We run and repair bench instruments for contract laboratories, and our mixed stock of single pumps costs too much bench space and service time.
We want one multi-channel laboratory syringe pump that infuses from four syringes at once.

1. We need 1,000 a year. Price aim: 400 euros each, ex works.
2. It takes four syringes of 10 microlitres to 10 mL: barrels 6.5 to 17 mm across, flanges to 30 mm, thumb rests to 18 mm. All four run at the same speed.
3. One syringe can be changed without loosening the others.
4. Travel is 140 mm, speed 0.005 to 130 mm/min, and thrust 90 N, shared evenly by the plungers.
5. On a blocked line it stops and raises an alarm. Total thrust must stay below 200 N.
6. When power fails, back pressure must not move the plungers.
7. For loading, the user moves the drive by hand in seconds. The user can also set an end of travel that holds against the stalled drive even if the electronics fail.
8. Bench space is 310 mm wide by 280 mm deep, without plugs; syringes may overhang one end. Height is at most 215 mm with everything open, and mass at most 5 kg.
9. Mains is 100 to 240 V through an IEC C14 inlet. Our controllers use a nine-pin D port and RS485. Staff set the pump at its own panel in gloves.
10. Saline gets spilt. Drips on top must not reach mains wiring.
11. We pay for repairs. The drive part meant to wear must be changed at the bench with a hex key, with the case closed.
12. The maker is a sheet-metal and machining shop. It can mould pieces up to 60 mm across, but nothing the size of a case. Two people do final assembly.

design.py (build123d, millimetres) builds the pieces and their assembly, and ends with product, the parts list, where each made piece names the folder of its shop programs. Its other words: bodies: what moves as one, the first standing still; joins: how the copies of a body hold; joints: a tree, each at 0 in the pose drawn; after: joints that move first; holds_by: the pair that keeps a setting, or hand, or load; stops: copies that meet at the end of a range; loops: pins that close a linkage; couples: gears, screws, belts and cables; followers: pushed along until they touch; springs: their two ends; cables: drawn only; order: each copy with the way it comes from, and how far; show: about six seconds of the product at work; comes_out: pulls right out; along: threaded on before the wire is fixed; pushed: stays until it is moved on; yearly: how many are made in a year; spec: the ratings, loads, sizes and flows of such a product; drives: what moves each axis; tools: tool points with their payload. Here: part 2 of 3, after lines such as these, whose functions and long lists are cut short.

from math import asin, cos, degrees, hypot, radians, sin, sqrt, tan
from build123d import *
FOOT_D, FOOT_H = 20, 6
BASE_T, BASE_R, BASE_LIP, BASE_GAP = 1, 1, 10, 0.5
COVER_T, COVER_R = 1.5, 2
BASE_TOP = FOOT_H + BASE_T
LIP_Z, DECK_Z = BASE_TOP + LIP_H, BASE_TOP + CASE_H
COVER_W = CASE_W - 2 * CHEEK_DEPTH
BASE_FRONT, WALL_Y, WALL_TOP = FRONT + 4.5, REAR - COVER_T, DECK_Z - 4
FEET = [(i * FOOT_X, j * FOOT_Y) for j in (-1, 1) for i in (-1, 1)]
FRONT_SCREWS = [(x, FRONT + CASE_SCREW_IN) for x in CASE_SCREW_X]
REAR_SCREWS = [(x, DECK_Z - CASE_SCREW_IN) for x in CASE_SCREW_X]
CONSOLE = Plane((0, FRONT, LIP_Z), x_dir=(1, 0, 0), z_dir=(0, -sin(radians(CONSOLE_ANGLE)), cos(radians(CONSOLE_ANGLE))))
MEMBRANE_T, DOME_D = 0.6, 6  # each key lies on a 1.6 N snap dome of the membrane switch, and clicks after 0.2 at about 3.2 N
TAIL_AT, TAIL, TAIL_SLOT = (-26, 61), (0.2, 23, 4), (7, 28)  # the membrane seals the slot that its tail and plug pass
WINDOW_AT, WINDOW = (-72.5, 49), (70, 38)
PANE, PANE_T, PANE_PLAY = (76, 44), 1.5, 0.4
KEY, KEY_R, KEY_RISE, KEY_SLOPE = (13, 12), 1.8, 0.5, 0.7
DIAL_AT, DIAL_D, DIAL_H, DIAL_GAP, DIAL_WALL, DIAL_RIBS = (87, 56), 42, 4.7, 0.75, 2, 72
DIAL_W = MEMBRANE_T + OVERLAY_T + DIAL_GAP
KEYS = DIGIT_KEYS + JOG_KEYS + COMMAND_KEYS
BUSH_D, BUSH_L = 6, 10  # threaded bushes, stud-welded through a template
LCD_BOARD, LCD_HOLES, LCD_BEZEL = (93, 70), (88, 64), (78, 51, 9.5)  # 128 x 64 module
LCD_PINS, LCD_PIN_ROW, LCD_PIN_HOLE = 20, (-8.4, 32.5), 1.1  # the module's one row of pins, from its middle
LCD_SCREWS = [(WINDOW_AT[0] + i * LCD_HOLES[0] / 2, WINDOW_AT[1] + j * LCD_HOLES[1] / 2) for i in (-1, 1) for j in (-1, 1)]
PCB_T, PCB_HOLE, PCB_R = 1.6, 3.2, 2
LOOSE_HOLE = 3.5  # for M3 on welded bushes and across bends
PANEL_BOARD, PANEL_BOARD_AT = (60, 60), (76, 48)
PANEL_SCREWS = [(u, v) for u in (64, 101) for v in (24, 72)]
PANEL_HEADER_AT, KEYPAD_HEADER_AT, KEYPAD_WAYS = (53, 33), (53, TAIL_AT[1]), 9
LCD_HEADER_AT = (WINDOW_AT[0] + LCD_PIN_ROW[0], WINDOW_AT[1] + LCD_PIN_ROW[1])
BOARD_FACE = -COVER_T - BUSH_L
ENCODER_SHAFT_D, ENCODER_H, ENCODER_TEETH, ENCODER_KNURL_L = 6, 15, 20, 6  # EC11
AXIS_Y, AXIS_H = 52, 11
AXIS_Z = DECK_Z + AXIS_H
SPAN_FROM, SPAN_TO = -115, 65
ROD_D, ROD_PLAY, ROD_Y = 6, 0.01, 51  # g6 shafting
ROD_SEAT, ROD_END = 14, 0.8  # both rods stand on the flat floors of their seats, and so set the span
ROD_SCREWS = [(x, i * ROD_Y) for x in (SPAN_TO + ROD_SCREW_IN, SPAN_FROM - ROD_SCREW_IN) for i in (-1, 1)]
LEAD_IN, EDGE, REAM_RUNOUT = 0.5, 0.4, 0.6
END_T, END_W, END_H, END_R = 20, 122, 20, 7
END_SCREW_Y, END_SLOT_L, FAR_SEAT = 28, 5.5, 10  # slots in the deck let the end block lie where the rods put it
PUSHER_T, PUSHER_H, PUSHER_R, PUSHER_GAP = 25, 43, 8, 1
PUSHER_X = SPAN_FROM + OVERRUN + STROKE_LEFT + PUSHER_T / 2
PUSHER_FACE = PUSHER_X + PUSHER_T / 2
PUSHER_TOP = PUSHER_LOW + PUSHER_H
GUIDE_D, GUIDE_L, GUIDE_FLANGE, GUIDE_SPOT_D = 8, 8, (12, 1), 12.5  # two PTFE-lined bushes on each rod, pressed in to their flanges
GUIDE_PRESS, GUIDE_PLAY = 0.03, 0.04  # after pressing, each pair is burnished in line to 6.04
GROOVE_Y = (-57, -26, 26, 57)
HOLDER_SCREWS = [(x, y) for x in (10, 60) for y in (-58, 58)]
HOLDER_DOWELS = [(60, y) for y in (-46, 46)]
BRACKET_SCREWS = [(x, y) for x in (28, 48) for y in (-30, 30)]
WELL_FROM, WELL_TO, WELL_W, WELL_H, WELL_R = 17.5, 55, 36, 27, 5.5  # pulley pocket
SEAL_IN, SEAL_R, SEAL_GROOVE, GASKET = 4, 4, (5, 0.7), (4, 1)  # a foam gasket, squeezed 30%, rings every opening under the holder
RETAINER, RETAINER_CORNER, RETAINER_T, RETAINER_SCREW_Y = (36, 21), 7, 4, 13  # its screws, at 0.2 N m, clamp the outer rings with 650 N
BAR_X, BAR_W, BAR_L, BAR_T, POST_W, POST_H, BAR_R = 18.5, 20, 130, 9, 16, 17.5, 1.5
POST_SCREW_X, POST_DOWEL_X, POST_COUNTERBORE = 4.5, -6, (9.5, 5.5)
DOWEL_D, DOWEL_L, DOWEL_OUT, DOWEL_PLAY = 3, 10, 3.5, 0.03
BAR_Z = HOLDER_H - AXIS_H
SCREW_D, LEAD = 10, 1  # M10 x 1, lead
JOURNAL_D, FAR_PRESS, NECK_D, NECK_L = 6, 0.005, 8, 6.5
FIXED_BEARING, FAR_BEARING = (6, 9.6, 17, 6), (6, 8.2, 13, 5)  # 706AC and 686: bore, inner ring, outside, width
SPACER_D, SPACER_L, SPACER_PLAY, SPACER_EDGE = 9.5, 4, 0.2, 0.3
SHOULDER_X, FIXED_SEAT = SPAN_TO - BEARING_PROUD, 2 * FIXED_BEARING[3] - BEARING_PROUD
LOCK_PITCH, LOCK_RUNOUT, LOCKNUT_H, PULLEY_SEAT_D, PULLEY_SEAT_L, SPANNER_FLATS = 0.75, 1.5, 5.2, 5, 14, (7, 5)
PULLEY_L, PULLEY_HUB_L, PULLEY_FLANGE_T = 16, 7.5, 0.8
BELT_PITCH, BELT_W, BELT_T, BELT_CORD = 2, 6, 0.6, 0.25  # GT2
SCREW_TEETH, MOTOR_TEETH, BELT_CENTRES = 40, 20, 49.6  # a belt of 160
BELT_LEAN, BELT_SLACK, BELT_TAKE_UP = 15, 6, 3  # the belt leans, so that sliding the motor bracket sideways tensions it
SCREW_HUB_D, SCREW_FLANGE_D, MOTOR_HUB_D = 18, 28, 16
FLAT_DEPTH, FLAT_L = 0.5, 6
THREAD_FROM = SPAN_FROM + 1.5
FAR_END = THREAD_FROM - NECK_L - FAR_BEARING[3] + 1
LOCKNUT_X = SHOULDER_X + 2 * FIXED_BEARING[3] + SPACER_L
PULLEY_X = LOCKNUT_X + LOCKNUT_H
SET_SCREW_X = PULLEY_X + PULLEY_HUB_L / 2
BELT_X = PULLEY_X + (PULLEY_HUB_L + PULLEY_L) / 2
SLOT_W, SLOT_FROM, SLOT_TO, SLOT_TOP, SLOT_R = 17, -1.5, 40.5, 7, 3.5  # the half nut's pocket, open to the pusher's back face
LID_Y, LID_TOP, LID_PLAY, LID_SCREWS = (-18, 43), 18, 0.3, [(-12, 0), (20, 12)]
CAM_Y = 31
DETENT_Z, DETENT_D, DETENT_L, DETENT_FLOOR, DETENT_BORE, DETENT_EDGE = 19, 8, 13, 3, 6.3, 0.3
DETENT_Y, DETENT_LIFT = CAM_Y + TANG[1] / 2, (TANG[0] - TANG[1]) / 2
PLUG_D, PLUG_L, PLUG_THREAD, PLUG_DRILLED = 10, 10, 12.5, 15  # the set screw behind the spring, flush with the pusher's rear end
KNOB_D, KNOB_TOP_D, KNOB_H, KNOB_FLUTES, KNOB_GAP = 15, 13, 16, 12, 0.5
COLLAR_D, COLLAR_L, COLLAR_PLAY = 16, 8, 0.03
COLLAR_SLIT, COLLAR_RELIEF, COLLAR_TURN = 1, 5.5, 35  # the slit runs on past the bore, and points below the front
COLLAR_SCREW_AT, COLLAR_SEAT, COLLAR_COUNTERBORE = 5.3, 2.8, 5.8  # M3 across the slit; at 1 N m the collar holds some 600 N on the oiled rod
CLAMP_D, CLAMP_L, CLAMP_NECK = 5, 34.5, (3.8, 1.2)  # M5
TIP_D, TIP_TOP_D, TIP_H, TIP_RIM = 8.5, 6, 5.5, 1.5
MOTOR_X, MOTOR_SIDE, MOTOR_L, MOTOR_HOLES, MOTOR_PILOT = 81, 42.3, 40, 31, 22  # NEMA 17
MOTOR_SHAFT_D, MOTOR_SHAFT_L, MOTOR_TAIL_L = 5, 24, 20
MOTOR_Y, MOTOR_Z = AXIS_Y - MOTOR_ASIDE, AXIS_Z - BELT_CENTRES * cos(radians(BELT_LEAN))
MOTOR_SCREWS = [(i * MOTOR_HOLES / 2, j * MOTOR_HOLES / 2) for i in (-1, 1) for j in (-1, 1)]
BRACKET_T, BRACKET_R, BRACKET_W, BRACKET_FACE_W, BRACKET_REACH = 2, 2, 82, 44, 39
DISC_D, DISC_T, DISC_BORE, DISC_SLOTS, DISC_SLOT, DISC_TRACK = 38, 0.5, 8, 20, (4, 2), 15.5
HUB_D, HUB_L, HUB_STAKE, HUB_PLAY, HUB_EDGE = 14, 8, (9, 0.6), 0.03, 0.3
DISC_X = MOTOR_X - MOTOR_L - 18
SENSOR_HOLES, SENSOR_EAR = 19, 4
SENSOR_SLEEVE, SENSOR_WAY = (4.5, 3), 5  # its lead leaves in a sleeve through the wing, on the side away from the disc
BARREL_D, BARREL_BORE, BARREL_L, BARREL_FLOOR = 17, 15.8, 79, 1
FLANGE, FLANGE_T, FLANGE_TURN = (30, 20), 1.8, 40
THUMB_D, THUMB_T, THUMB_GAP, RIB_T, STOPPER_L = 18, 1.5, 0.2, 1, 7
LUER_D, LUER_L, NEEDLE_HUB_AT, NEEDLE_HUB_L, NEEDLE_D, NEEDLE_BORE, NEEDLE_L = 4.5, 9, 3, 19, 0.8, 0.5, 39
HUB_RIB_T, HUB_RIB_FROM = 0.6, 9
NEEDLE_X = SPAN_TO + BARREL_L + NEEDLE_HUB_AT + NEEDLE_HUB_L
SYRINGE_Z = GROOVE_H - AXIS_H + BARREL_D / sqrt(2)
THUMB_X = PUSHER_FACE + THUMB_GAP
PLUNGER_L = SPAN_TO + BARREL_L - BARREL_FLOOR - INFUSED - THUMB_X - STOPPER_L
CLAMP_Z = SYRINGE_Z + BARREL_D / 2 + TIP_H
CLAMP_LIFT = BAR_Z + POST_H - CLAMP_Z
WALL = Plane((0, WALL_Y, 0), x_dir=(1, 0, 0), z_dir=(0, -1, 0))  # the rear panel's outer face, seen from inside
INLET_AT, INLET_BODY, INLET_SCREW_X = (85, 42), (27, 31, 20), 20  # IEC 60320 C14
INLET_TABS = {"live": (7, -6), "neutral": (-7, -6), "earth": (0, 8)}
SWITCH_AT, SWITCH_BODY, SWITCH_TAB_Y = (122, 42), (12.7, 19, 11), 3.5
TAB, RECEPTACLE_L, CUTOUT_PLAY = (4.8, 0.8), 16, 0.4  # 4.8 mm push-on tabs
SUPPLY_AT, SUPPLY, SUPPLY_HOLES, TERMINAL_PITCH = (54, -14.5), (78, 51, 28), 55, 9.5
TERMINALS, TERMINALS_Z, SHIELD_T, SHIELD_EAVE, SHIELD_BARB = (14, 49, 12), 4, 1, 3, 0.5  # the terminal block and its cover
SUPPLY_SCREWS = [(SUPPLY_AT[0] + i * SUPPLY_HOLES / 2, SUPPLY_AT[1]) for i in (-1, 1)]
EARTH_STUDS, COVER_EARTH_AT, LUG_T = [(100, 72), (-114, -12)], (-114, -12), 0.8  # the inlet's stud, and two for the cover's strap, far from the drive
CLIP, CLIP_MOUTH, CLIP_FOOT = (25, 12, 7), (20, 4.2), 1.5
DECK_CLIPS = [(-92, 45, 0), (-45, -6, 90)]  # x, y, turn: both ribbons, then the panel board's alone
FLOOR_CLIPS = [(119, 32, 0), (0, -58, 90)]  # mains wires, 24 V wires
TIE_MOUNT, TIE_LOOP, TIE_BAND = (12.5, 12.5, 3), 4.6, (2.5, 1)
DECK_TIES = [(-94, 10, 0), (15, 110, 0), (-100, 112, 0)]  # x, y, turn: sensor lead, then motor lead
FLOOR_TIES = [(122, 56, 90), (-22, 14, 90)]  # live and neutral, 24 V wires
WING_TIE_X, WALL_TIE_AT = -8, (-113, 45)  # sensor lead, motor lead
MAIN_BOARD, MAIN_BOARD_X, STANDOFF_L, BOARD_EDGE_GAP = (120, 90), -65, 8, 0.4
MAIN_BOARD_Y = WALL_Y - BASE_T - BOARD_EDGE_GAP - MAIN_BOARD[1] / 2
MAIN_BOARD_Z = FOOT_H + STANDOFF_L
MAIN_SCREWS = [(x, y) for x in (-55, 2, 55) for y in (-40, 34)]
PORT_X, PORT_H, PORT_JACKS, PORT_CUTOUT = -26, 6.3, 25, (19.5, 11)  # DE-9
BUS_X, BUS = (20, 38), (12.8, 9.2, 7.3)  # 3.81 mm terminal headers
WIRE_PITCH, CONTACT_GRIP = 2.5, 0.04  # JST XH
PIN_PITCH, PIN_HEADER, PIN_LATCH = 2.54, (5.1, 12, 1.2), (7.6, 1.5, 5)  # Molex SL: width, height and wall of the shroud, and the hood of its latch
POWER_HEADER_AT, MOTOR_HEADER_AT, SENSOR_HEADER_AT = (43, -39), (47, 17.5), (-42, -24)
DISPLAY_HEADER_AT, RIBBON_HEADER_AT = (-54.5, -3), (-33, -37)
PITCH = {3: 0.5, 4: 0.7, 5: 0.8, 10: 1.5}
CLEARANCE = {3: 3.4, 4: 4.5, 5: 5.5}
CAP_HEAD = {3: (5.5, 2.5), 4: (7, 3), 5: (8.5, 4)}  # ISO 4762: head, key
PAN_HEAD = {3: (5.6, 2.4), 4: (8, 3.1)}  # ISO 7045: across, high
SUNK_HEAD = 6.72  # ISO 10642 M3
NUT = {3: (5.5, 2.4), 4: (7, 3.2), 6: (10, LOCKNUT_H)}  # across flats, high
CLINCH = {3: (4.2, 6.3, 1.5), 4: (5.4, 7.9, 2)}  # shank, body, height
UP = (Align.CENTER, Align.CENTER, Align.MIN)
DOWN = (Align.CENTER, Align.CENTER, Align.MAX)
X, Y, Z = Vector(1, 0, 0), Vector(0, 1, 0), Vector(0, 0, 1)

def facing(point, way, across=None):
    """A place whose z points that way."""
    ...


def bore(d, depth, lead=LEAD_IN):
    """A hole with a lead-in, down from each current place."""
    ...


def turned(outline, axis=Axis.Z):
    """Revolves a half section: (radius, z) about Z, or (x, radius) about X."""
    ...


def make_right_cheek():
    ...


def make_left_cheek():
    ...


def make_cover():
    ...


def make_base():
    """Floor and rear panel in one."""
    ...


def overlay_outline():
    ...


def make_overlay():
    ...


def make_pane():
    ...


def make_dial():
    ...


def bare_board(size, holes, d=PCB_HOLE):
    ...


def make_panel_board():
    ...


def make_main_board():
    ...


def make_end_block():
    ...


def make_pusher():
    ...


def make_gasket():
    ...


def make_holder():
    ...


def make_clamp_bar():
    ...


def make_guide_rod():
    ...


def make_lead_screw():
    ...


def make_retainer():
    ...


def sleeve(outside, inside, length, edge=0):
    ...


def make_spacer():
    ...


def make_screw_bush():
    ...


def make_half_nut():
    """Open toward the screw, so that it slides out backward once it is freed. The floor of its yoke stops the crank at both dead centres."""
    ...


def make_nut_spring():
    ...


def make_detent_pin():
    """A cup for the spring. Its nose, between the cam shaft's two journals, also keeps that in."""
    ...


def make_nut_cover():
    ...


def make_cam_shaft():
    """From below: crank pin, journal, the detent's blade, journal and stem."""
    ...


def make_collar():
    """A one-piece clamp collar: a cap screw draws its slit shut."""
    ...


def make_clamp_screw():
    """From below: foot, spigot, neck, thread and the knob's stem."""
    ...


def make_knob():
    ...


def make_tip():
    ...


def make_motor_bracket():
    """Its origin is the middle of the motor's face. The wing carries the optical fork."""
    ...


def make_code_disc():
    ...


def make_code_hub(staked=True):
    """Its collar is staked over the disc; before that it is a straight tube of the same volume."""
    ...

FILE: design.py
# ================================================================ bought: drive
def make_motor_stator():
    with BuildPart() as stator:
        for start, length, corner in ((0, 9, 4), (9, MOTOR_L - 19, 6), (MOTOR_L - 10, 10, 4)):
            with BuildSketch(Plane.XY.offset(-start)) as section:
                Rectangle(MOTOR_SIDE, MOTOR_SIDE)
                chamfer(section.vertices(), corner)
            extrude(amount=-length)
        Cylinder(MOTOR_PILOT / 2, 2, align=UP)
        with Locations(facing((MOTOR_SIDE / 2, 0, 5 - MOTOR_L), X)):
            add(make_wire_header(4))
        Cylinder(MOTOR_SHAFT_D / 2 + 0.03, 3 * MOTOR_L, mode=Mode.SUBTRACT)
        with Locations((0, 0, -MOTOR_L / 2)):
            Cylinder(11.1, MOTOR_L - 15.9, mode=Mode.SUBTRACT)
        with Locations(*MOTOR_SCREWS):
            bore(3, 5.5, 0)
    return stator.part


def make_motor_rotor():
    with BuildPart() as rotor:
        with Locations((0, 0, MOTOR_SHAFT_L)):
            Cylinder(MOTOR_SHAFT_D / 2, MOTOR_SHAFT_L + MOTOR_L + MOTOR_TAIL_L, align=DOWN)
        chamfer(rotor.edges().filter_by(GeomType.CIRCLE), 0.3)
        with Locations((0, 0, -MOTOR_L / 2)):
            Cylinder(11, MOTOR_L - 16)
        with Locations(*[(0, FLAT_DEPTH - MOTOR_SHAFT_D, z) for z in (MOTOR_SHAFT_L, -MOTOR_L - MOTOR_TAIL_L)]):
            Box(MOTOR_SHAFT_D, MOTOR_SHAFT_D, 2 * (MOTOR_TAIL_L - 1), mode=Mode.SUBTRACT)
    return rotor.part


def tip_radius(teeth):
    return teeth * BELT_PITCH / radians(360) - BELT_CORD


def make_pulley(teeth, shaft, hub, flange=None):
    with BuildPart() as pulley:
        with BuildSketch(Plane.XY.offset(PULLEY_HUB_L)):
            Circle(tip_radius(teeth))
            with PolarLocations(tip_radius(teeth) - 0.2, teeth):
                Circle(0.55, mode=Mode.SUBTRACT)
        extrude(amount=PULLEY_L - PULLEY_HUB_L)
        if not flange:
            with Locations((0, 0, PULLEY_L)):
                Cone(tip_radius(teeth), tip_radius(teeth) - 1, 1, align=UP)  # the belt's lead-in
        Cylinder(hub / 2, PULLEY_HUB_L + PULLEY_FLANGE_T, align=UP)
        if flange:
            with Locations((0, 0, PULLEY_HUB_L), (0, 0, PULLEY_L - PULLEY_FLANGE_T)):
                Cylinder(flange / 2, PULLEY_FLANGE_T, align=UP)
        with Locations(facing((0, 0, 0), -Z)):
            bore(shaft + 0.03, PULLEY_L + 1, 0.3)
        with Locations(facing((0, -hub / 2, PULLEY_HUB_L / 2), -Y)):
            bore(3, hub / 2, 0)
    return pulley.part


def make_belt():
    with BuildPart() as belt:
        with BuildSketch() as loop:
            for grow, mode in ((BELT_T, Mode.ADD), (0, Mode.SUBTRACT)):
                large, small = tip_radius(SCREW_TEETH) + grow, tip_radius(MOTOR_TEETH) + grow
                s = (large - small) / BELT_CENTRES
                c = sqrt(1 - s * s)
                with BuildLine():
                    upper = ThreePointArc((large * c, -large * s), (0, large), (-large * c, -large * s))
                    lower = ThreePointArc((-small * c, -BELT_CENTRES - small * s), (0, -BELT_CENTRES - small), (small * c, -BELT_CENTRES - small * s))
                    Line(upper @ 1, lower @ 0)
                    Line(lower @ 1, upper @ 0)
                make_face(mode=mode)
        extrude(loop.sketch, amount=BELT_W / 2, both=True)
    return belt.part


def make_inner_ring(size):
    return sleeve(size[1], size[0], size[3])


def make_outer_ring(size):
    with BuildPart() as ring:
        add(sleeve(size[2], size[1] + 0.1, size[3]))
        chamfer(ring.edges().filter_by(GeomType.CIRCLE).group_by(SortBy.RADIUS)[-1], 0.3)
    return ring.part


def make_guide_bush():
    b, r, flange, t = (ROD_D + GUIDE_PLAY) / 2, (GUIDE_D + GUIDE_PRESS) / 2, GUIDE_FLANGE[0] / 2, GUIDE_FLANGE[1]
    with BuildPart() as bush:
        turned([(b + LEAD_IN, 0), (flange, 0), (flange, t), (r, t), (r, GUIDE_L - EDGE), (r - EDGE, GUIDE_L), (b + 0.2, GUIDE_L), (b, GUIDE_L - 0.2), (b, LEAD_IN)])
    return bush.part


def make_fork_sensor():
    with BuildPart() as sensor:
        Box(SENSOR_HOLES + 6, 6.4, SENSOR_EAR, align=UP)
        Box(12, 6.4, 11, align=UP)
        Cylinder(SENSOR_SLEEVE[0] / 2, SENSOR_SLEEVE[1], align=DOWN)
        with Locations((0, 0, 4)):
            Box(3.1, 6.4, 7, align=UP, mode=Mode.SUBTRACT)
        with GridLocations(SENSOR_HOLES, 0, 2, 1):
            Hole(PCB_HOLE / 2)
    return sensor.part


# ================================================================ bought: electrics
def make_display():
    with BuildPart() as display:
        add(bare_board(LCD_BOARD, [(u - WINDOW_AT[0], v - WINDOW_AT[1]) for u, v in LCD_SCREWS], LOOSE_HOLE))
        with Locations((0, 0, PCB_T)):
            Box(*LCD_BEZEL, align=UP)
        with Locations((0, 0, PCB_T + LCD_BEZEL[2])):
            Box(WINDOW[0] + 2, WINDOW[1] + 2, 0.5, align=DOWN, mode=Mode.SUBTRACT)
        with Locations(LCD_PIN_ROW):
            with GridLocations(PIN_PITCH, 0, LCD_PINS, 1):
                Hole(LCD_PIN_HOLE / 2)
    return display.part


def make_key_membrane():
    """Adhesive, printed circuit, spacer and snap domes in one foil, with the root of its tail."""
    with BuildPart() as membrane:
        extrude(overlay_outline(), amount=MEMBRANE_T, dir=Z)
        with Locations(*[(u, v, MEMBRANE_T) for u, v in KEYS]):
            Cone(DOME_D / 2, DOME_D / 4, KEY_RISE, align=UP)
        with Locations(TAIL_AT):
            Box(*TAIL, align=DOWN)
    return membrane.part


def make_encoder_body():
    with BuildPart() as body:
        Box(12, 12, 5, align=UP)
        Cylinder(3.6, 8, align=UP)
        with Locations((0, 0, 8)):
            bore(ENCODER_SHAFT_D + 0.06, 7, 0)
    return body.part


def make_encoder_shaft():
    """Its end is knurled and slit, so that it springs in the dial's hub."""
    with BuildPart() as shaft:
        with Locations((0, 0, ENCODER_H)):
            Cylinder(ENCODER_SHAFT_D / 2, ENCODER_H - 1, align=DOWN)
            Box(1, ENCODER_SHAFT_D, ENCODER_KNURL_L, align=DOWN, mode=Mode.SUBTRACT)
            with PolarLocations(ENCODER_SHAFT_D / 2, ENCODER_TEETH):
                Box(0.4, 0.4, ENCODER_KNURL_L, rotation=(0, 0, 45), align=DOWN, mode=Mode.SUBTRACT)
    return shaft.part


def header(length, width, height, wall):
    """A shrouded header with a keyway in one side."""
    with BuildPart() as shroud:
        Box(length, width, height, align=UP)
        with Locations((0, 0, 2)):
            Box(length - 2 * wall, width - 2 * wall, height, align=UP, mode=Mode.SUBTRACT)
            with Locations((0, width / 2, 0)):
                Box(2, 2 * wall, height, align=UP, mode=Mode.SUBTRACT)
    return shroud.part


def plug(length, width, height, wall, grip):
    """The plug that fills such a header, and stands grip above it."""
    with BuildPart() as body:
        with Locations((0, 0, 2)):
            Box(length - 2 * wall, width - 2 * wall + CONTACT_GRIP, height - 2 + grip, align=UP)
            with Locations((0, width / 2 - wall, 0)):
                Box(1.8, 2 * wall, height - 2, align=UP)
    return body.part


def make_wire_header(ways):
    return header((ways + 1) * WIRE_PITCH - 0.1, 5.8, 7, 0.8)


def make_wire_plug(ways):
    return plug((ways + 1) * WIRE_PITCH - 0.1, 5.8, 7, 0.8, 3)


def make_pin_header(ways):
    """One row of pins in a keyed shroud, with the hood that the plug's latch snaps under."""
    width, height, _ = PIN_HEADER
    with BuildPart() as shroud:
        add(header((ways + 1) * PIN_PITCH - 0.1, *PIN_HEADER))
        with Locations((0, width / 2, height)):
            Box(*PIN_LATCH, align=(Align.CENTER, Align.MIN, Align.MAX))
    return shroud.part


def make_pin_plug(ways):
    return plug((ways + 1) * PIN_PITCH - 0.1, *PIN_HEADER, 4)


def make_ribbon_header():
    return header(25.4, 8.9, 9, 1.2)


def make_ribbon_plug():
    return plug(25.4, 8.9, 9, 1.2, 5)


def make_control_port():
    """DE-9 socket; its origin is on the board, under the front of its flange."""
    face = Plane((0, 0, PORT_H), x_dir=-X, z_dir=Y)
    with BuildPart() as port:
        Box(30.8, 12.7, 2 * PORT_H, align=(Align.CENTER, Align.MAX, Align.MIN))
        with BuildSketch(face) as shell:
            Trapezoid(16.4, 7.9, 80, rotation=180)
            fillet(shell.vertices(), 2)
        extrude(amount=6)
        with Locations(face.offset(6)):
            with Locations(*[((k - 2) * 2.77, 1.42) for k in range(5)], *[((k - 1.5) * 2.77, -1.42) for k in range(4)]):
                bore(1.1, 5, 0)
        with Locations(face):
            with GridLocations(PORT_JACKS, 0, 2, 1):
                bore(3, 6, 0)
    return port.part


def make_jack_screw():
    with BuildPart() as screw:
        with BuildSketch():
            RegularPolygon(4.75 / 2, 6, major_radius=False)
        extrude(amount=5)
        Cylinder(3 / 2, 5, align=DOWN)
        with Locations((0, 0, 5)):
            bore(2.8, 4, 0)
    return screw.part


def make_bus_header():
    with BuildPart() as shroud:
        Box(*BUS, align=(Align.CENTER, Align.MAX, Align.MIN))
        with Locations(facing((0, 0, BUS[2] / 2), Y)):
            Box(BUS[0] - 1.4, BUS[2] - 1.6, 7, align=DOWN, mode=Mode.SUBTRACT)
            with Locations((0, 0, -1)):
                with GridLocations(3.81, 0, 3, 1):
                    Box(0.8, 0.8, 6, align=DOWN)
    return shroud.part


def make_inlet():
    """C14 inlet over a fuse drawer; z points into the case."""
    with BuildPart() as inlet:
        with BuildSketch():
            RectangleRounded(2 * INLET_SCREW_X + 9, INLET_BODY[1] + 4, 5)
            with GridLocations(2 * INLET_SCREW_X, 0, 2, 1):
                Circle(CLEARANCE[3] / 2, mode=Mode.SUBTRACT)
        extrude(amount=-3)
        with BuildSketch():
            RectangleRounded(*INLET_BODY[:2], 2)
        extrude(amount=INLET_BODY[2])
        with BuildSketch(Plane.XY.offset(-3)) as mouth:
            with Locations((0, 5)):
                Rectangle(24.5, 16.5)
            chamfer(mouth.vertices().group_by(Axis.Y)[-1], 4.5)
        extrude(amount=17, mode=Mode.SUBTRACT)
        with Locations((-7, 3, 14), (7, 3, 14), (0, 7, 14)):
            Box(2, 4, 14, align=DOWN)
        with Locations((0, -10, -3)):
            Box(24, 8, 1, align=DOWN)
        with Locations(*[(x, y, INLET_BODY[2]) for x, y in INLET_TABS.values()]):
            Box(*TAB, 7, align=UP)
    return inlet.part


def make_mains_switch():
    """z points out of the case."""
    w, h, depth = SWITCH_BODY
    with BuildPart() as switch:
        Box(21, 15, 2, align=UP)
        Box(h, w, depth, align=DOWN)
        with BuildSketch(Plane.XZ):
            Polygon((-8.3, 2), (8.3, 2), (8.3, 5.1), (0, 3.1), (-8.3, 3.1), align=None)
            Polygon((-h / 2 - 0.6, -BASE_T), (-h / 2, -6), (h / 2, -6), (h / 2 + 0.6, -BASE_T), align=None)
        extrude(amount=5, both=True)
        with Locations(*[(i * SWITCH_TAB_Y, 0, -depth) for i in (-1, 1)]):
            Box(TAB[1], TAB[0], 6.1, align=DOWN)
    return switch.part


def make_receptacle():
    with BuildPart() as terminal:
        Box(TAB[0] + 2, TAB[1] + 2.4, 8, align=UP)
        with Locations((0, 0, 8)):
            Cylinder(2, RECEPTACLE_L - 8, align=UP)
        Box(TAB[0], TAB[1] - CONTACT_GRIP, 7, align=UP, mode=Mode.SUBTRACT)
    return terminal.part


def make_ring_lug():
    with BuildPart() as lug:
        with BuildSketch():
            Circle(4)
            Rectangle(9, 4, align=(Align.MIN, Align.CENTER))
            Circle(4.3 / 2, mode=Mode.SUBTRACT)
        extrude(amount=LUG_T)
        with Locations(facing((8, 0, 2), X)):
            Cylinder(1.9, 7, align=UP)
    return lug.part


def make_cable_clip():
    with BuildPart() as clip:
        Box(*CLIP, align=UP)
        with Locations((0, 0, CLIP_FOOT)):
            Box(CLIP_MOUTH[0], CLIP[1], CLIP_MOUTH[1], align=UP, mode=Mode.SUBTRACT)
    return clip.part


def make_cable_tie():
    """A stick-on mount with its tie drawn round the lead, which runs along x."""
    with BuildPart() as tie:
        Box(*TIE_MOUNT, align=UP)
        with Locations(facing((0, 0, TIE_MOUNT[2] + TIE_LOOP / 2), X)):
            Cylinder(TIE_LOOP / 2 + TIE_BAND[1], TIE_BAND[0])
            Cylinder(TIE_LOOP / 2 + 0.05, 2 * TIE_MOUNT[0], mode=Mode.SUBTRACT)
    return tie.part


def make_supply():
    length, width, height = SUPPLY
    with BuildPart() as supply:
        Box(*SUPPLY, align=UP)
        with Locations((0, 0, height)):
            with GridLocations(6, 22, 11, 2):
                Box(2.5, 16, 1, align=DOWN, mode=Mode.SUBTRACT)
        with Locations(((length + TERMINALS[0]) / 2, 0, TERMINALS_Z)):
            Box(*TERMINALS, align=UP)
            with Locations((1, 0, 8)):
                with GridLocations(0, TERMINAL_PITCH, 1, 5):
                    Box(12, TERMINAL_PITCH - 1.5, 4, align=UP, mode=Mode.SUBTRACT)
                    Cylinder(3, 3, align=UP)
        with Locations(*[facing((i * SUPPLY_HOLES / 2, 0, 0), -Z) for i in (-1, 1)]):
            bore(3, 4, 0)
    return supply.part


def make_terminal_cover():
    """A roof over the supply's screws; its legs snap under the terminal block, and the wires leave under its eave."""
    inner, outer, roof = TERMINALS[1] / 2, TERMINALS[1] / 2 + SHIELD_T, TERMINALS[2]
    half = [(inner, roof), (inner, 0), (inner - SHIELD_BARB, 0), (inner + SHIELD_T / 2, -2), (outer, -2), (outer, roof + SHIELD_T)]
    with BuildPart() as cover:
        with BuildSketch(Plane.YZ):
            Polygon(*half, *[(-y, z) for y, z in reversed(half)], align=None)
        extrude(amount=TERMINALS[0] + SHIELD_EAVE, dir=X)
    return cover.part


# ================================================================ bought: syringes, along +x
def make_barrel():
    r, b, floor = BARREL_D / 2, BARREL_BORE / 2, BARREL_L - BARREL_FLOOR
    per_ml = 1000 / (radians(180) * b * b)
    with BuildPart() as barrel:
        turned([(-FLANGE_T, b), (floor, b), (floor, 1), (BARREL_L + LUER_L, 1), (BARREL_L + LUER_L, (LUER_D - 0.06 * LUER_L) / 2),
                (BARREL_L, LUER_D / 2), (BARREL_L, r - 0.6), (BARREL_L - 0.6, r), (-FLANGE_T, r)], Axis.X)
        with BuildSketch(Plane.YZ):
            Ellipse(FLANGE[0] / 2, FLANGE[1] / 2, rotation=FLANGE_TURN)
            Circle(b, mode=Mode.SUBTRACT)
        extrude(amount=-FLANGE_T)
        for first, arc in ((1, 80), (0.5, 45)):  # whole and half millilitres
            with BuildSketch(Plane.XZ) as ticks:
                with Locations(*[(floor - (first + ml) * per_ml, r) for ml in range(10)]):
                    Rectangle(0.3, 0.3)
            revolve(ticks.sketch, axis=Axis.X, revolution_arc=arc, mode=Mode.SUBTRACT)
    return barrel.part


def make_plunger():
    rib = BARREL_BORE / 2 - 0.4
    with BuildPart() as plunger:
        with BuildSketch(Plane.XY) as blade:
            Polygon((0, -5.5), (13, -5.5), (20, -rib), (PLUNGER_L, -rib), (PLUNGER_L, rib), (20, rib), (13, 5.5), (0, 5.5), align=None)
        flat = extrude(blade.sketch, amount=RIB_T / 2, both=True)
        add(flat.rotate(Axis.X, 90))
        turned([(0, 0), (0, THUMB_D / 2), (THUMB_T, THUMB_D / 2), (THUMB_T, 0)], Axis.X)
        turned([(PLUNGER_L - 1, 0), (PLUNGER_L - 1, rib + 0.1), (PLUNGER_L, rib + 0.1), (PLUNGER_L, 4), (PLUNGER_L + 4, 4), (PLUNGER_L + 4, 0)], Axis.X)
    return plunger.part


def make_stopper():
    r = BARREL_BORE / 2
    with BuildPart() as stopper:
        turned([(0, 4), (4, 4), (4, 0), (STOPPER_L, 0), (STOPPER_L, r), (5.8, r), (5, r - 0.6), (4.1, r), (2.9, r), (2, r - 0.6), (1.2, r), (0, r)], Axis.X)
    return stopper.part


def make_needle_hub():
    mouth, deep = (LUER_D - 0.06 * NEEDLE_HUB_AT) / 2, LUER_L - NEEDLE_HUB_AT + 2
    with BuildPart() as hub:
        turned([(0, mouth), (deep, mouth - 0.03 * deep), (deep, NEEDLE_D / 2), (NEEDLE_HUB_L, NEEDLE_D / 2), (NEEDLE_HUB_L, 0.7), (NEEDLE_HUB_L - 1.5, 1.2),
                (HUB_RIB_FROM + 2, 1.6), (HUB_RIB_FROM, 2.8), (1.2, 3.1), (1.2, 3.8), (0, 3.8)], Axis.X)
        for turn in range(0, 360, 90):
            with BuildSketch(Plane.XY.rotated((turn, 0, 0))):
                Polygon((HUB_RIB_FROM, 1), (NEEDLE_HUB_L - 2, 1), (NEEDLE_HUB_L - 2, 1.8), (HUB_RIB_FROM, 2.7), align=None)
            extrude(amount=HUB_RIB_T / 2, both=True)
    return hub.part


def make_needle():
    with BuildPart() as needle:
        turned([(-8, NEEDLE_BORE / 2), (NEEDLE_L, NEEDLE_BORE / 2), (NEEDLE_L, NEEDLE_D / 2), (-8, NEEDLE_D / 2)], Axis.X)
        split(bisect_by=Plane((NEEDLE_L - 1.5, 0, 0), z_dir=(0.26, 0, 1)), keep=Keep.BOTTOM)
    return needle.part


# ================================================================ bought: fasteners
def shank(d, length):
    c = 0.12 * d
    return [(0, -length), (d / 2 - c, -length), (d / 2, c - length)]


def socket(top, key, depth):
    with BuildSketch(Plane.XY.offset(top)) as hexagon:
        RegularPolygon(key / 2, 6, major_radius=False)
    extrude(hexagon.sketch, amount=-depth, mode=Mode.SUBTRACT)


def make_cap_screw(d, length):
    head, key = CAP_HEAD[d]
    with BuildPart() as screw:
        turned([*shank(d, length), (d / 2, 0), (head / 2, 0), (head / 2, 0.9 * d), (head / 2 - 0.1 * d, d), (0, d)])
        socket(d, key, 0.55 * d)
    return screw.part


def make_pan_screw(d, length):
    head, high = PAN_HEAD[d]
    with BuildPart() as screw:
        turned([*shank(d, length), (d / 2, 0), (head / 2, 0), (head / 2, 0.45 * high), (0.3 * head, high), (0, high)])
        with Locations((0, 0, high)):
            for turn in (0, 90):
                Box(0.55 * head, 0.2 * d, 0.6 * high, rotation=(0, 0, turn), align=DOWN, mode=Mode.SUBTRACT)
    return screw.part


def make_sunk_screw(d, length):
    with BuildPart() as screw:
        turned([*shank(d, length), (d / 2, (d - SUNK_HEAD) / 2), (SUNK_HEAD / 2, 0), (0, 0)])
        socket(0, 2, 1.3)
    return screw.part


def make_set_screw(d, length):
    with BuildPart() as screw:
        turned([*shank(d, length), (d / 2, 0), (0, 0)])
        socket(0, d / 2, 0.39 * length)
    return screw.part


def make_nut(d, insert=0):
    flats, high = NUT[d]
    with BuildPart() as nut:
        with BuildSketch():
            RegularPolygon(flats / 2, 6, major_radius=False)
        extrude(amount=high)
        if insert:
            with Locations((0, 0, high)):
                Cone(0.47 * flats, 0.4 * flats, insert, align=UP)
        Hole(d / 2)
    return nut.part


def make_clinch_nut(d):
    neck, body, high = CLINCH[d]
    with BuildPart() as nut:
        turned([(d / 2, -0.9), (neck / 2, -0.9), (neck / 2, 0), (body / 2, 0), (body / 2, high), (d / 2, high)])
    return nut.part


def make_pin(d, length):
    with BuildPart() as pin:
        Cylinder(d / 2, length, align=UP)
        chamfer(pin.edges().filter_by(GeomType.CIRCLE), 0.3)
    return pin.part


def make_foot():
    with BuildPart() as foot:
        turned([(2.1, 0), (FOOT_D / 2, 0), (FOOT_D / 2 - 1.5, -FOOT_H), (4.5, -FOOT_H), (4.5, -2), (2.1, -2)])
    return foot.part


# ================================================================ places
def drive(x, y=0, z=0):
    return Vector(x, AXIS_Y + y, AXIS_Z + z)


def motor(x, y=0, z=0):
    return Vector(x, MOTOR_Y + y, MOTOR_Z + z)


def console(at, w=0):
    return CONSOLE.location * Pos(*at, w)


def wall(at, depth=0):
    return WALL.location * Pos(*at, depth)


def board(at, z=PCB_T):
    return Pos(MAIN_BOARD_X + at[0], MAIN_BOARD_Y + at[1], MAIN_BOARD_Z + z)


FLIP = Rot(180, 0, 0)
SIDES = (-1, 1)
UNDER_BOARD = BOARD_FACE - PCB_T
UNDER_DECK = -AXIS_H - COVER_T
WING_Y = -BRACKET_FACE_W / 2 - BRACKET_R
COLLAR_AT = drive(PUSHER_FACE + COLLAR_L / 2, -ROD_Y)
COLLAR = facing(COLLAR_AT - X * COLLAR_L / 2, X, -Y) * Rot(0, 0, COLLAR_TURN)
COLLAR_SCREW = Plane(COLLAR * facing((COLLAR_SCREW_AT, -COLLAR_SEAT, COLLAR_L / 2), -Y))
CLAMPS_AT = [drive(SPAN_TO + BAR_X, y, CLAMP_Z) for y in GROOVE_Y]
MOTOR_SOCKET = facing(motor(MOTOR_X), X) * facing((MOTOR_SIDE / 2, 0, 5 - MOTOR_L), X)
RIBBON_SOCKETS = [board(RIBBON_HEADER_AT), console(PANEL_HEADER_AT, UNDER_BOARD) * FLIP * Rot(0, 0, -90)]
DISPLAY_SOCKETS = [board(DISPLAY_HEADER_AT) * Rot(0, 0, 90), console(LCD_HEADER_AT, UNDER_BOARD) * FLIP * Rot(0, 0, 180)]
KEYPAD_SOCKET = console(KEYPAD_HEADER_AT, UNDER_BOARD) * FLIP * Rot(0, 0, 90)
RECEPTACLES = [*[wall((INLET_AT[0] + x, INLET_AT[1] + z), INLET_BODY[2] + 1) for x, z in INLET_TABS.values()],
               *[wall((SWITCH_AT[0], SWITCH_AT[1] + i * SWITCH_TAB_Y), SWITCH_BODY[2] + 0.5) for i in SIDES]]
LUGS = [*[Pos(*EARTH_STUDS[k], BASE_TOP + z) * Rot(0, 0, turn) for k, z, turn in ((0, 0, 180), (0, LUG_T + NUT[4][1], -70), (1, 0, 90))],
        Pos(*COVER_EARTH_AT, DECK_Z - COVER_T) * Rot(0, 0, 90) * FLIP]
CLIPS = [*[Pos(x, y, DECK_Z - COVER_T) * Rot(0, 0, turn) * FLIP for x, y, turn in DECK_CLIPS], *[Pos(x, y, BASE_TOP) * Rot(0, 0, turn) for x, y, turn in FLOOR_CLIPS]]
TIES = [facing(motor(WING_TIE_X, WING_Y - BRACKET_T), -Y), *[Pos(x, y, DECK_Z - COVER_T) * Rot(0, 0, turn) * FLIP for x, y, turn in DECK_TIES],
        wall(WALL_TIE_AT, BASE_T), *[Pos(x, y, BASE_TOP) * Rot(0, 0, turn) for x, y, turn in FLOOR_TIES]]

if __name__ == "__main__":
    knob, tip, clamp_screw, rod, guide_bush = make_knob(), make_tip(), make_clamp_screw(), make_guide_rod(), make_guide_bush()
    barrel, plunger, stopper, needle_hub, needle = make_barrel(), make_plunger(), make_stopper(), make_needle_hub(), make_needle()
    fixed_inner, fixed_outer = make_inner_ring(FIXED_BEARING), make_outer_ring(FIXED_BEARING)

    cap_3, cap_4, pan_3, long_pan_3, pan_4 = make_cap_screw(3, 6), make_cap_screw(4, 10), make_pan_screw(3, 6), make_pan_screw(3, 8), make_pan_screw(4, 6)
    sunk_3, rod_screw, pulley_screw, dowel = make_sunk_screw(3, 10), make_set_screw(4, 6), make_set_screw(3, 5), make_pin(DOWEL_D, DOWEL_L)
    clinch_3, clinch_4, standoff, weld_bush = make_clinch_nut(3), make_clinch_nut(4), sleeve(CLINCH[3][0], 3, STANDOFF_L), sleeve(BUSH_D, 3, BUSH_L)
    ribbon_header, ribbon_plug, motor_plug = make_ribbon_header(), make_ribbon_plug(), make_wire_plug(4)
    receptacle, lug, foot, jack_screw, bus_header = make_receptacle(), make_ring_lug(), make_foot(), make_jack_screw(), make_bus_header()
    clip, tie, nut_3, locknut_4, longest_pan_3 = make_cable_clip(), make_cable_tie(), make_nut(3), make_nut(4, 1.8), make_pan_screw(3, 10)
    display_header, display_plug, earth_stud = make_pin_header(LCD_PINS), make_pin_plug(LCD_PINS), make_pin(4, 15)
    fixed_bearings = [facing(drive(SHOULDER_X + k * FIXED_BEARING[3]), X) for k in range(2)]
    inlet_screws = [(INLET_AT[0] + i * INLET_SCREW_X, INLET_AT[1]) for i in SIDES]
    rear_edge = WALL_Y - BASE_T - MAIN_BOARD_Y

    assembly = Compound(children=[
        Pos() * make_cover(),  # Cover-1
        facing((COVER_W / 2, 0, 0), X) * make_right_cheek(),  # Right cheek-1
        facing((-COVER_W / 2, 0, 0), -X, -Y) * make_left_cheek(),  # Left cheek-1
        Pos() * make_base(),  # Base-1
        *[Pos(x, y, BASE_TOP + COVER_T) * clinch_3 for x, y in FRONT_SCREWS],  # Clinch nut M3
        *[wall(at, BASE_T) * clinch_3 for at in REAR_SCREWS + inlet_screws],  # Clinch nut M3
        *[facing((x, y, FOOT_H), -Z) * pan_3 for x, y in FRONT_SCREWS],  # Case screw
        *[wall(at, -COVER_T) * FLIP * pan_3 for at in REAR_SCREWS],  # Case screw
        *[Pos(x, y, BASE_TOP) * clinch_4 for x, y in FEET],  # Clinch nut M4
        *[Pos(x, y, FOOT_H) * foot for x, y in FEET],  # Foot
        *[facing((x, y, FOOT_H - 2), -Z) * pan_4 for x, y in FEET],  # Foot screw

        console((0, 0), MEMBRANE_T) * make_overlay(),  # Overlay-1
        console((0, 0)) * make_key_membrane(),  # Key membrane-1
        console(WINDOW_AT, -PANE_T) * make_pane(),  # Pane-1
        *[console(at, BOARD_FACE) * weld_bush for at in LCD_SCREWS + PANEL_SCREWS],  # Weld bush
        *[console(at, UNDER_BOARD) * FLIP * pan_3 for at in LCD_SCREWS + PANEL_SCREWS],  # Console screw
        console(WINDOW_AT, UNDER_BOARD) * make_display(),  # Display-1
        console(PANEL_BOARD_AT, UNDER_BOARD) * make_panel_board(),  # Panel board-1
        KEYPAD_SOCKET * make_pin_header(KEYPAD_WAYS),  # Keypad header-1
        KEYPAD_SOCKET * make_pin_plug(KEYPAD_WAYS),  # Keypad plug-1
        console(DIAL_AT, BOARD_FACE) * make_encoder_body(),  # Encoder body-1
        console(DIAL_AT, BOARD_FACE) * make_encoder_shaft(),  # Encoder shaft-1
        console(DIAL_AT, DIAL_W) * make_dial(),  # Dial-1

        Pos(drive(SPAN_FROM)) * make_end_block(),  # End block-1
        Pos(drive(SPAN_TO)) * make_holder(),  # Holder-1
        Pos(drive(SPAN_TO, 0, SEAL_GROOVE[1] - GASKET[1] - AXIS_H)) * make_gasket(),  # Gasket-1
        *[facing(drive(SPAN_FROM - END_T / 2, i * END_SCREW_Y, UNDER_DECK), -Z) * cap_4 for i in SIDES],  # Block screw
        *[facing(drive(SPAN_TO + x, y, UNDER_DECK), -Z) * cap_4 for x, y in HOLDER_SCREWS],  # Block screw
        *[Pos(drive(SPAN_TO + x, y, -AXIS_H - DOWEL_OUT)) * dowel for x, y in HOLDER_DOWELS],  # Dowel
        Pos(drive(SPAN_TO + BAR_X + POST_DOWEL_X, 0, BAR_Z - DOWEL_L + DOWEL_OUT)) * dowel,  # Dowel-3
        Pos(drive(SPAN_TO + BAR_X, 0, BAR_Z)) * make_clamp_bar(),  # Clamp bar-1
        facing(drive(SPAN_TO + BAR_X + POST_SCREW_X, 0, WELL_H - AXIS_H + POST_COUNTERBORE[1]), -Z) * make_cap_screw(5, 16),  # Post screw-1
        *[facing(drive(SPAN_FROM - ROD_SEAT, i * ROD_Y), X) * rod for i in SIDES],  # Guide rod
        *[facing(drive(x, y, -(ROD_D - ROD_PLAY) / 2 - 6), -Z) * rod_screw for x, y in ROD_SCREWS],  # Rod screw

        Pos(drive(0)) * make_lead_screw(),  # Lead screw-1
        *[place * fixed_inner for place in fixed_bearings],  # Fixed bearing inner
        *[place * fixed_outer for place in fixed_bearings],  # Fixed bearing outer
        facing(drive(FAR_END), X) * make_inner_ring(FAR_BEARING),  # Far bearing inner-1
        facing(drive(FAR_END), X) * make_outer_ring(FAR_BEARING),  # Far bearing outer-1
        facing(drive(SHOULDER_X - RETAINER_T), X) * make_retainer(),  # Retainer-1
        *[facing(drive(SHOULDER_X - RETAINER_T, i * RETAINER_SCREW_Y), -X) * longest_pan_3 for i in SIDES],  # Retainer screw
        facing(drive(LOCKNUT_X - SPACER_L), X) * make_spacer(),  # Spacer-1
        facing(drive(PULLEY_X), X) * make_pulley(SCREW_TEETH, PULLEY_SEAT_D, SCREW_HUB_D, SCREW_FLANGE_D),  # Screw pulley-1
        facing(drive(SET_SCREW_X, 0, FLAT_DEPTH - PULLEY_SEAT_D / 2 - 5), -Z) * pulley_screw,  # Pulley screw-1
        facing(drive(LOCKNUT_X), X) * make_nut(6),  # Locknut-1
        facing(drive(BELT_X), X) * Rot(0, 0, -BELT_LEAN) * make_belt(),  # Belt-1

        Pos(motor(MOTOR_X)) * make_motor_bracket(),  # Motor bracket-1
        *[facing(drive(SPAN_TO + x, y, UNDER_DECK - BRACKET_T), -Z) * make_cap_screw(4, 12) for x, y in BRACKET_SCREWS],  # Bracket screw
        facing(motor(MOTOR_X), X) * make_motor_stator(),  # Motor stator-1
        facing(motor(MOTOR_X), X) * make_motor_rotor(),  # Motor rotor-1
        *[facing(motor(MOTOR_X + BRACKET_T, y, z), X) * cap_3 for y, z in MOTOR_SCREWS],  # Motor screw
        facing(motor(PULLEY_X), X) * make_pulley(MOTOR_TEETH, MOTOR_SHAFT_D, MOTOR_HUB_D),  # Motor pulley-1
        facing(motor(DISC_X + DISC_T / 2), -X) * make_code_hub(),  # Code hub-1
        facing(motor(DISC_X + DISC_T / 2), -X) * make_code_disc(),  # Code disc-1
        *[facing(motor(x, 0, FLAT_DEPTH - MOTOR_SHAFT_D / 2 - 5), -Z) * pulley_screw for x in (SET_SCREW_X, DISC_X + (DISC_T + HUB_L) / 2)],  # Pulley screw
        facing(motor(DISC_X, WING_Y), Y) * make_fork_sensor(),  # Fork sensor-1
        *[facing(motor(DISC_X + i * SENSOR_HOLES / 2, WING_Y + SENSOR_EAR), Y) * longest_pan_3 for i in SIDES],  # Sensor screw
        *[facing(motor(DISC_X + i * SENSOR_HOLES / 2, WING_Y - BRACKET_T), -Y, Z) * nut_3 for i in SIDES],  # Sensor nut

        Pos(drive(PUSHER_X)) * make_pusher(),  # Pusher-1
        *[facing(drive(PUSHER_X + j * PUSHER_T / 2, i * ROD_Y), -j * X) * guide_bush for j in SIDES for i in SIDES],  # Guide bush
        facing(drive(PUSHER_FACE), -X) * make_screw_bush(),  # Screw bush-1
        Pos(drive(PUSHER_X)) * make_half_nut(),  # Half nut-1
        Pos(drive(PUSHER_X, CAM_Y)) * make_cam_shaft(),  # Cam shaft-1
        facing(drive(PUSHER_X, DETENT_Y, DETENT_Z), Y) * make_detent_pin(),  # Detent pin-1
        facing(drive(PUSHER_X, DETENT_Y + DETENT_FLOOR, DETENT_Z), Y) * make_nut_spring(),  # Nut spring-1
        facing(drive(PUSHER_X, END_W / 2, DETENT_Z), Y) * make_set_screw(PLUG_D, PLUG_L),  # Detent screw-1
        facing(drive(PUSHER_X - PUSHER_T / 2), X) * make_nut_cover(),  # Nut cover-1
        *[facing(drive(PUSHER_X - PUSHER_T / 2, y, z), -X) * sunk_3 for y, z in LID_SCREWS],  # Nut cover screw
        COLLAR * make_collar(),  # Collar-1
        COLLAR_SCREW.location * make_cap_screw(3, 8),  # Collar screw-1

        *[Pos(at) * clamp_screw for at in CLAMPS_AT],  # Clamp screw
        *[Pos(at - Z * TIP_H) * tip for at in CLAMPS_AT],  # Tip
        *[Pos(at + Z * CLAMP_L) * knob for at in CLAMPS_AT],  # Knob
        Pos(drive(PUSHER_X, CAM_Y, PUSHER_TOP + KNOB_GAP)) * knob,  # Knob-5
        *[Pos(drive(SPAN_TO, y, SYRINGE_Z)) * barrel for y in GROOVE_Y],  # Barrel
        *[Pos(drive(THUMB_X, y, SYRINGE_Z)) * Rot(FLANGE_TURN, 0, 0) * plunger for y in GROOVE_Y],  # Plunger
        *[Pos(drive(THUMB_X + PLUNGER_L, y, SYRINGE_Z)) * stopper for y in GROOVE_Y],  # Stopper
        *[Pos(drive(SPAN_TO + BARREL_L + NEEDLE_HUB_AT, y, SYRINGE_Z)) * needle_hub for y in GROOVE_Y],  # Needle hub
        *[Pos(drive(NEEDLE_X, y, SYRINGE_Z)) * needle for y in GROOVE_Y],  # Needle

        Pos(*SUPPLY_AT, BASE_TOP) * make_supply(),  # Supply-1
        Pos(SUPPLY_AT[0] + SUPPLY[0] / 2, SUPPLY_AT[1], BASE_TOP + TERMINALS_Z) * make_terminal_cover(),  # Terminal cover-1
        *[facing((x, y, FOOT_H), -Z) * make_pan_screw(3, 4) for x, y in SUPPLY_SCREWS],  # Supply screw
        wall(INLET_AT) * make_inlet(),  # Inlet-1
        *[wall(at, -3) * FLIP * long_pan_3 for at in inlet_screws],  # Inlet screw
        wall(SWITCH_AT) * FLIP * Rot(0, 0, 90) * make_mains_switch(),  # Mains switch-1
        *[place * receptacle for place in RECEPTACLES],  # Receptacle
        *[Pos(x, y, FOOT_H) * earth_stud for x, y in EARTH_STUDS],  # Earth stud
        facing((*COVER_EARTH_AT, DECK_Z - COVER_T), -Z) * make_pin(4, 8),  # Cover stud-1
        *[place * lug for place in LUGS],  # Ring lug
        LUGS[0] * Pos(0, 0, LUG_T) * make_nut(4),  # Earth nut-1
        *[place * Pos(0, 0, LUG_T) * locknut_4 for place in LUGS[1:]],  # Earth locknut
        *[place * clip for place in CLIPS],  # Cable clip
        *[place * tie for place in TIES],  # Cable tie
        *[board(at, -STANDOFF_L) * standoff for at in MAIN_SCREWS],  # Standoff
        board((0, 0), 0) * make_main_board(),  # Main board-1
        *[board(at) * pan_3 for at in MAIN_SCREWS],  # Board screw
        board((PORT_X, rear_edge)) * make_control_port(),  # Control port-1
        *[wall((MAIN_BOARD_X + PORT_X + i * PORT_JACKS / 2, MAIN_BOARD_Z + PCB_T + PORT_H)) * FLIP * jack_screw for i in SIDES],  # Jack screw
        *[board((x, rear_edge + BASE_T)) * bus_header for x in BUS_X],  # Bus header
        board(POWER_HEADER_AT) * make_wire_header(2),  # Power header-1
        board(POWER_HEADER_AT) * make_wire_plug(2),  # Power plug-1
        board(SENSOR_HEADER_AT) * make_wire_header(3),  # Sensor header-1
        board(SENSOR_HEADER_AT) * make_wire_plug(3),  # Sensor plug-1
        board(MOTOR_HEADER_AT) * make_wire_header(4),  # Motor header-1
        *[place * motor_plug for place in (board(MOTOR_HEADER_AT), MOTOR_SOCKET)],  # Motor plug
        *[place * ribbon_header for place in RIBBON_SOCKETS],  # Ribbon header
        *[place * ribbon_plug for place in RIBBON_SOCKETS],  # Ribbon plug
        *[place * display_header for place in DISPLAY_SOCKETS],  # Display header
        *[place * display_plug for place in DISPLAY_SOCKETS],  # Display plug
    ])


# ================================================================ product
def copies(name, first, last=None):
    return [f"{name}-{k}" for k in (range(first, last + 1) if last else range(1, first + 1))]


def made(name, material, finish, **more):
    return {name: {"folder": name.lower().replace(" ", "_"), "material": material, "finish": finish, **more}}


def thread(d, start, end, male=False, pitch=None):
    return {"male": male, "d": d, "pitch": pitch or PITCH[d], "from": list(start), "to": list(end)}


def unit(title, finish, material, grams, **more):
    return {"bought": title, "finish": finish, "material": material, "grams": grams, **more}


def put(names, way=None, travel=30, **more):
    return {"put": [names] if isinstance(names, str) else names, **({"from": list(way), "travel": travel} if way else {}), **more}


def group(name, *steps):
    return {"group": name, "steps": list(steps)}


def point(place, x=0, y=0, z=0):
    return (place * Pos(x, y, z)).position


def cable(d, finish, *stations):
    return {"d": d, "finish": finish, "through": [["frame", list(Vector(at)), list(Vector(way).normalized())] for at, way in stations]}


def clipped(k, across=0):
    """A place in the mouth of a cable clip."""
    return point(CLIPS[k], across, 0, CLIP_FOOT + CLIP_MOUTH[1] / 2)


def tied(k, across=0):
    """A place in the loop of a cable tie."""
    return point(TIES[k], 0, across, TIE_MOUNT[2] + TIE_LOOP / 2)


def terminal(k):
    """The supply's screws from the front: +24 V, 0 V, earth, neutral, live."""
    return Vector(SUPPLY_AT[0] + SUPPLY[0] / 2 + 11, SUPPLY_AT[1] + (k - 2) * TERMINAL_PITCH, BASE_TOP + 13.5)


N = CONSOLE.z_dir
WHITE, BLACK, GREY, STEEL = "#e6e6e4 paint", "#1c1c1c anodised", "#a3a5a1 anodised", "stainless steel"
ALUMINIUM, SHEET = "aluminium 6061-T6", "steel DC01"
MOTOR = "NEMA 17 stepper motor, 1.8 degrees, 0.4 N m, 1.2 A, two shafts"
ENCODER, SYRINGE, NEEDLE = "EC11 rotary encoder with push switch, knurled shaft 6 x 15", "disposable syringe 10 mL", "hypodermic needle 21 G"
PAIR = "sealed angular-contact ball bearing 706AC-2RZ, 6 x 17 x 6, one of a matched face-to-face pair"
CHANNELS = range(1, len(GROOVE_Y) + 1)
PUSHER_BODY = ["Pusher-1", *copies("Guide bush", 4), "Screw bush-1", "Nut cover-1", *copies("Nut cover screw", 2), "Nut spring-1", "Detent screw-1"]
LIVE, NEUTRAL, EARTH, SWITCH_IN, SWITCH_OUT = [point(place, z=RECEPTACLE_L) for place in RECEPTACLES]
LUG_ENDS = [(point(place, 15, 0, 2), point(place, 1) - point(place)) for place in LUGS]
RIBBON_ENDS = [point(place, 0, -3, 12) for place in RIBBON_SOCKETS]
KEYPAD_END, *DISPLAY_ENDS = [point(place, z=PIN_HEADER[1] + 4) for place in (KEYPAD_SOCKET, *DISPLAY_SOCKETS)]
CLAMPS_RAISED = {f"{name}-{k}": [0, 0, CLAMP_LIFT] for name in ("Clamp screw", "Tip", "Knob") for k in CHANNELS}

product = {
    "name": "Four-channel syringe pump",
    "yearly": 1000,
    "pieces": {
        **made("Cover", SHEET, WHITE), **made("Right cheek", SHEET, WHITE), **made("Left cheek", SHEET, WHITE), **made("Base", SHEET, WHITE),
        **made("Overlay", "PET", "#20211f plastic"), **made("Pane", "acrylic", "clear"), **made("Dial", "ABS", "#1e1e1e plastic"),
        **made("End block", ALUMINIUM, BLACK), **made("Pusher", ALUMINIUM, BLACK),
        **made("Holder", ALUMINIUM, BLACK), **made("Gasket", "foam", "black foam"),  # closed-cell EPDM, adhesive on one side
        **made("Clamp bar", ALUMINIUM, GREY, threads=[thread(CLAMP_D, (0, y, POST_H), (0, y, POST_H + BAR_T)) for y in GROOVE_Y]),
        **made("Guide rod", "hardened shaft steel", "chrome"),
        **made("Lead screw", "steel C45", "#5c5638 steel", threads=[thread(SCREW_D, (THREAD_FROM, 0, 0), (SHOULDER_X, 0, 0), True, LEAD), thread(JOURNAL_D, (LOCKNUT_X - LOCK_RUNOUT, 0, 0), (PULLEY_X, 0, 0), True, LOCK_PITCH)]),
        **made("Half nut", "brass C360", "brass", threads=[thread(SCREW_D, (-SLOT_W / 2, 0, 0), (SLOT_W / 2, 0, 0), pitch=LEAD)]),
        **made("Screw bush", "phosphor bronze", "bronze"), **made("Nut spring", "spring steel", "blackened steel"), **made("Nut cover", "aluminium 5052-H32", BLACK), **made("Cam shaft", "stainless steel 303", STEEL),
        **made("Detent pin", "brass C360", "brass"), **made("Retainer", "mild steel S235", "zinc steel"), **made("Spacer", "stainless steel 303", STEEL), **made("Collar", "stainless steel 303", STEEL),
        **made("Clamp screw", "stainless steel 304", STEEL, threads=[thread(CLAMP_D, (0, 0, CLAMP_NECK[1]), (0, 0, CLAMP_L), True)]),
        **made("Knob", "bakelite", "#161616 plastic"), **made("Tip", "acetal (POM)", "#161616 plastic"),
        **made("Motor bracket", SHEET, "zinc steel"), **made("Code disc", "stainless steel 304", STEEL), **made("Code hub", "brass C260", "brass", set=True),
        **made("Main board", "FR4", "green plastic"), **made("Panel board", "FR4", "green plastic"),
        "Motor stator": unit(MOTOR, "blackened steel", "steel", 225, threads=[thread(3, (x, y, 0), (x, y, -5.5)) for x, y in MOTOR_SCREWS]),
        "Motor rotor": unit(MOTOR, STEEL, "steel", 60),
        "Screw pulley": unit("GT2 timing pulley, 40 teeth, bore 5", "aluminium", "aluminium", 14, threads=[thread(3, (0, -SCREW_HUB_D / 2, PULLEY_HUB_L / 2), (0, -PULLEY_SEAT_D / 2, PULLEY_HUB_L / 2))]),
        "Motor pulley": unit("GT2 timing pulley, 20 teeth, bore 5, one flange", "aluminium", "aluminium", 6, threads=[thread(3, (0, -MOTOR_HUB_D / 2, PULLEY_HUB_L / 2), (0, -MOTOR_SHAFT_D / 2, PULLEY_HUB_L / 2))]),
        "Belt": unit("GT2 toothed timing belt 160 x 6", "black rubber", "rubber", 2),
        "Fixed bearing inner": unit(PAIR, "steel", "bearing steel 100Cr6", 2), "Fixed bearing outer": unit(PAIR, "steel", "bearing steel 100Cr6", 4),
        "Far bearing inner": {"bought": "BEARING 686"}, "Far bearing outer": {"bought": "BEARING 686"},
        "Guide bush": unit("PTFE-lined flanged bush 6 x 8 x 8, steel-backed", "tin", "PTFE-lined steel", 1.7),
        "Fork sensor": unit("slotted optical switch 5 V with lead, gap 3.1", "black plastic", "PC", 3),
        "Display": unit("graphic LCD module 128 x 64, ST7920, 5 V 0.4 W, 93 x 70, one row of 20 pins at 2.54", "#a2b5b0 plastic", "glass", 70),
        "Key membrane": unit("self-adhesive membrane switch, 17 snap domes of 1.6 N in a 4 x 5 matrix, 9-way film tail at 2.54", "#20211f plastic", "PET", 13),
        "Encoder body": unit(ENCODER, "zinc steel", "zinc", 3), "Encoder shaft": unit(ENCODER, "aluminium", "aluminium", 1),
        "Supply": unit("enclosed power supply, 100 to 240 V in, 24 V 25 W out", "aluminium", "aluminium", 170, threads=[thread(3, (i * SUPPLY_HOLES / 2, 0, 0), (i * SUPPLY_HOLES / 2, 0, 4)) for i in SIDES]),
        "Terminal cover": unit("clip-on cover for a 5-way barrier strip, pitch 9.5", "clear", "PC V0", 1.6),
        "Inlet": unit("IEC C14 mains inlet 250 V with 5 x 20 fuse 1 A", "black plastic", "PA6 V0", 16),
        "Mains switch": {"bought": "SWITCH rocker", "finish": "black plastic"},
        "Receptacle": unit("insulated push-on terminal 4.8", "red plastic", "brass", 0.8), "Ring lug": unit("ring terminal M4", "tin", "copper", 0.7),
        "Control port": unit("DE-9 socket, right angle", "zinc steel", "steel", 9, threads=[thread(3, (i * PORT_JACKS / 2, 0, PORT_H), (i * PORT_JACKS / 2, -6, PORT_H)) for i in SIDES]),
        "Jack screw": unit("D-sub jack screw M3", "nickel", "brass", 0.8, threads=[thread(3, (0, 0, 0), (0, 0, -5), True)]),
        "Bus header": unit("terminal header 3.81, 3 ways, RS485", "green plastic", "PA6 V0", 1.2),
        **{f"{use} {half}": unit(f"JST XH {half}, {ways} ways, 3 A", "white plastic", "PA6 V0", 0.4) for use, ways in (("Power", 2), ("Sensor", 3), ("Motor", 4)) for half in ("header", "plug")},
        "Keypad header": unit("Molex SL latching pin header, 1 x 9 at 2.54", "black plastic", "PA6-GF30 V0", 1.5),
        "Keypad plug": unit("Molex SL plug for flat film, 1 x 9 at 2.54, with film-piercing contacts", "black plastic", "PBT-GF30 V0", 1.2),  # crimped on the tail by the membrane's maker
        "Display header": unit("Molex SL latching pin header, 1 x 20 at 2.54", "black plastic", "PA6-GF30 V0", 3),
        "Display plug": unit("Molex SL plug, 1 x 20 at 2.54, with 10 crimp contacts", "black plastic", "PBT-GF30 V0", 2),
        "Ribbon header": unit("IDC box header, 14 ways", "black plastic", "PBT-GF30 V0", 2), "Ribbon plug": unit("IDC ribbon plug, 14 ways", "grey plastic", "PBT-GF30 V0", 2),
        "Barrel": unit(SYRINGE, "clear", "PP", 3.5), "Plunger": unit(SYRINGE, "#eef0f4 plastic", "PP", 2.5), "Stopper": unit(SYRINGE, "#303338 rubber", "rubber", 1),
        "Needle hub": unit(NEEDLE, "#4cc7b8 plastic", "PP", 0.2), "Needle": unit(NEEDLE, STEEL, "stainless steel 304", 0.1),
        "Cable clip": unit("self-adhesive flat cable clip 25 x 12", "white plastic", "PA6 V0", 1),
        "Cable tie": unit("cable tie 2.5 on a self-adhesive mount 12.5 x 12.5", "white plastic", "PA6 V0", 0.6),
        "Foot": unit("screw-on rubber foot 20 x 6", "black rubber", "rubber", 2),
        "Weld bush": unit("weld stud with M3 inside thread, 6 x 10", "copper", "mild steel S235", 1.7, threads=[thread(3, (0, 0, 0), (0, 0, BUSH_L))]),
        "Collar screw": {"bought": "ISO4762 M3x8", "finish": "zinc steel"},
        "Cover stud": unit("weld stud M4 x 8", "copper", "mild steel S235", 1, threads=[thread(4, (0, 0, 0), (0, 0, 8), True)]),
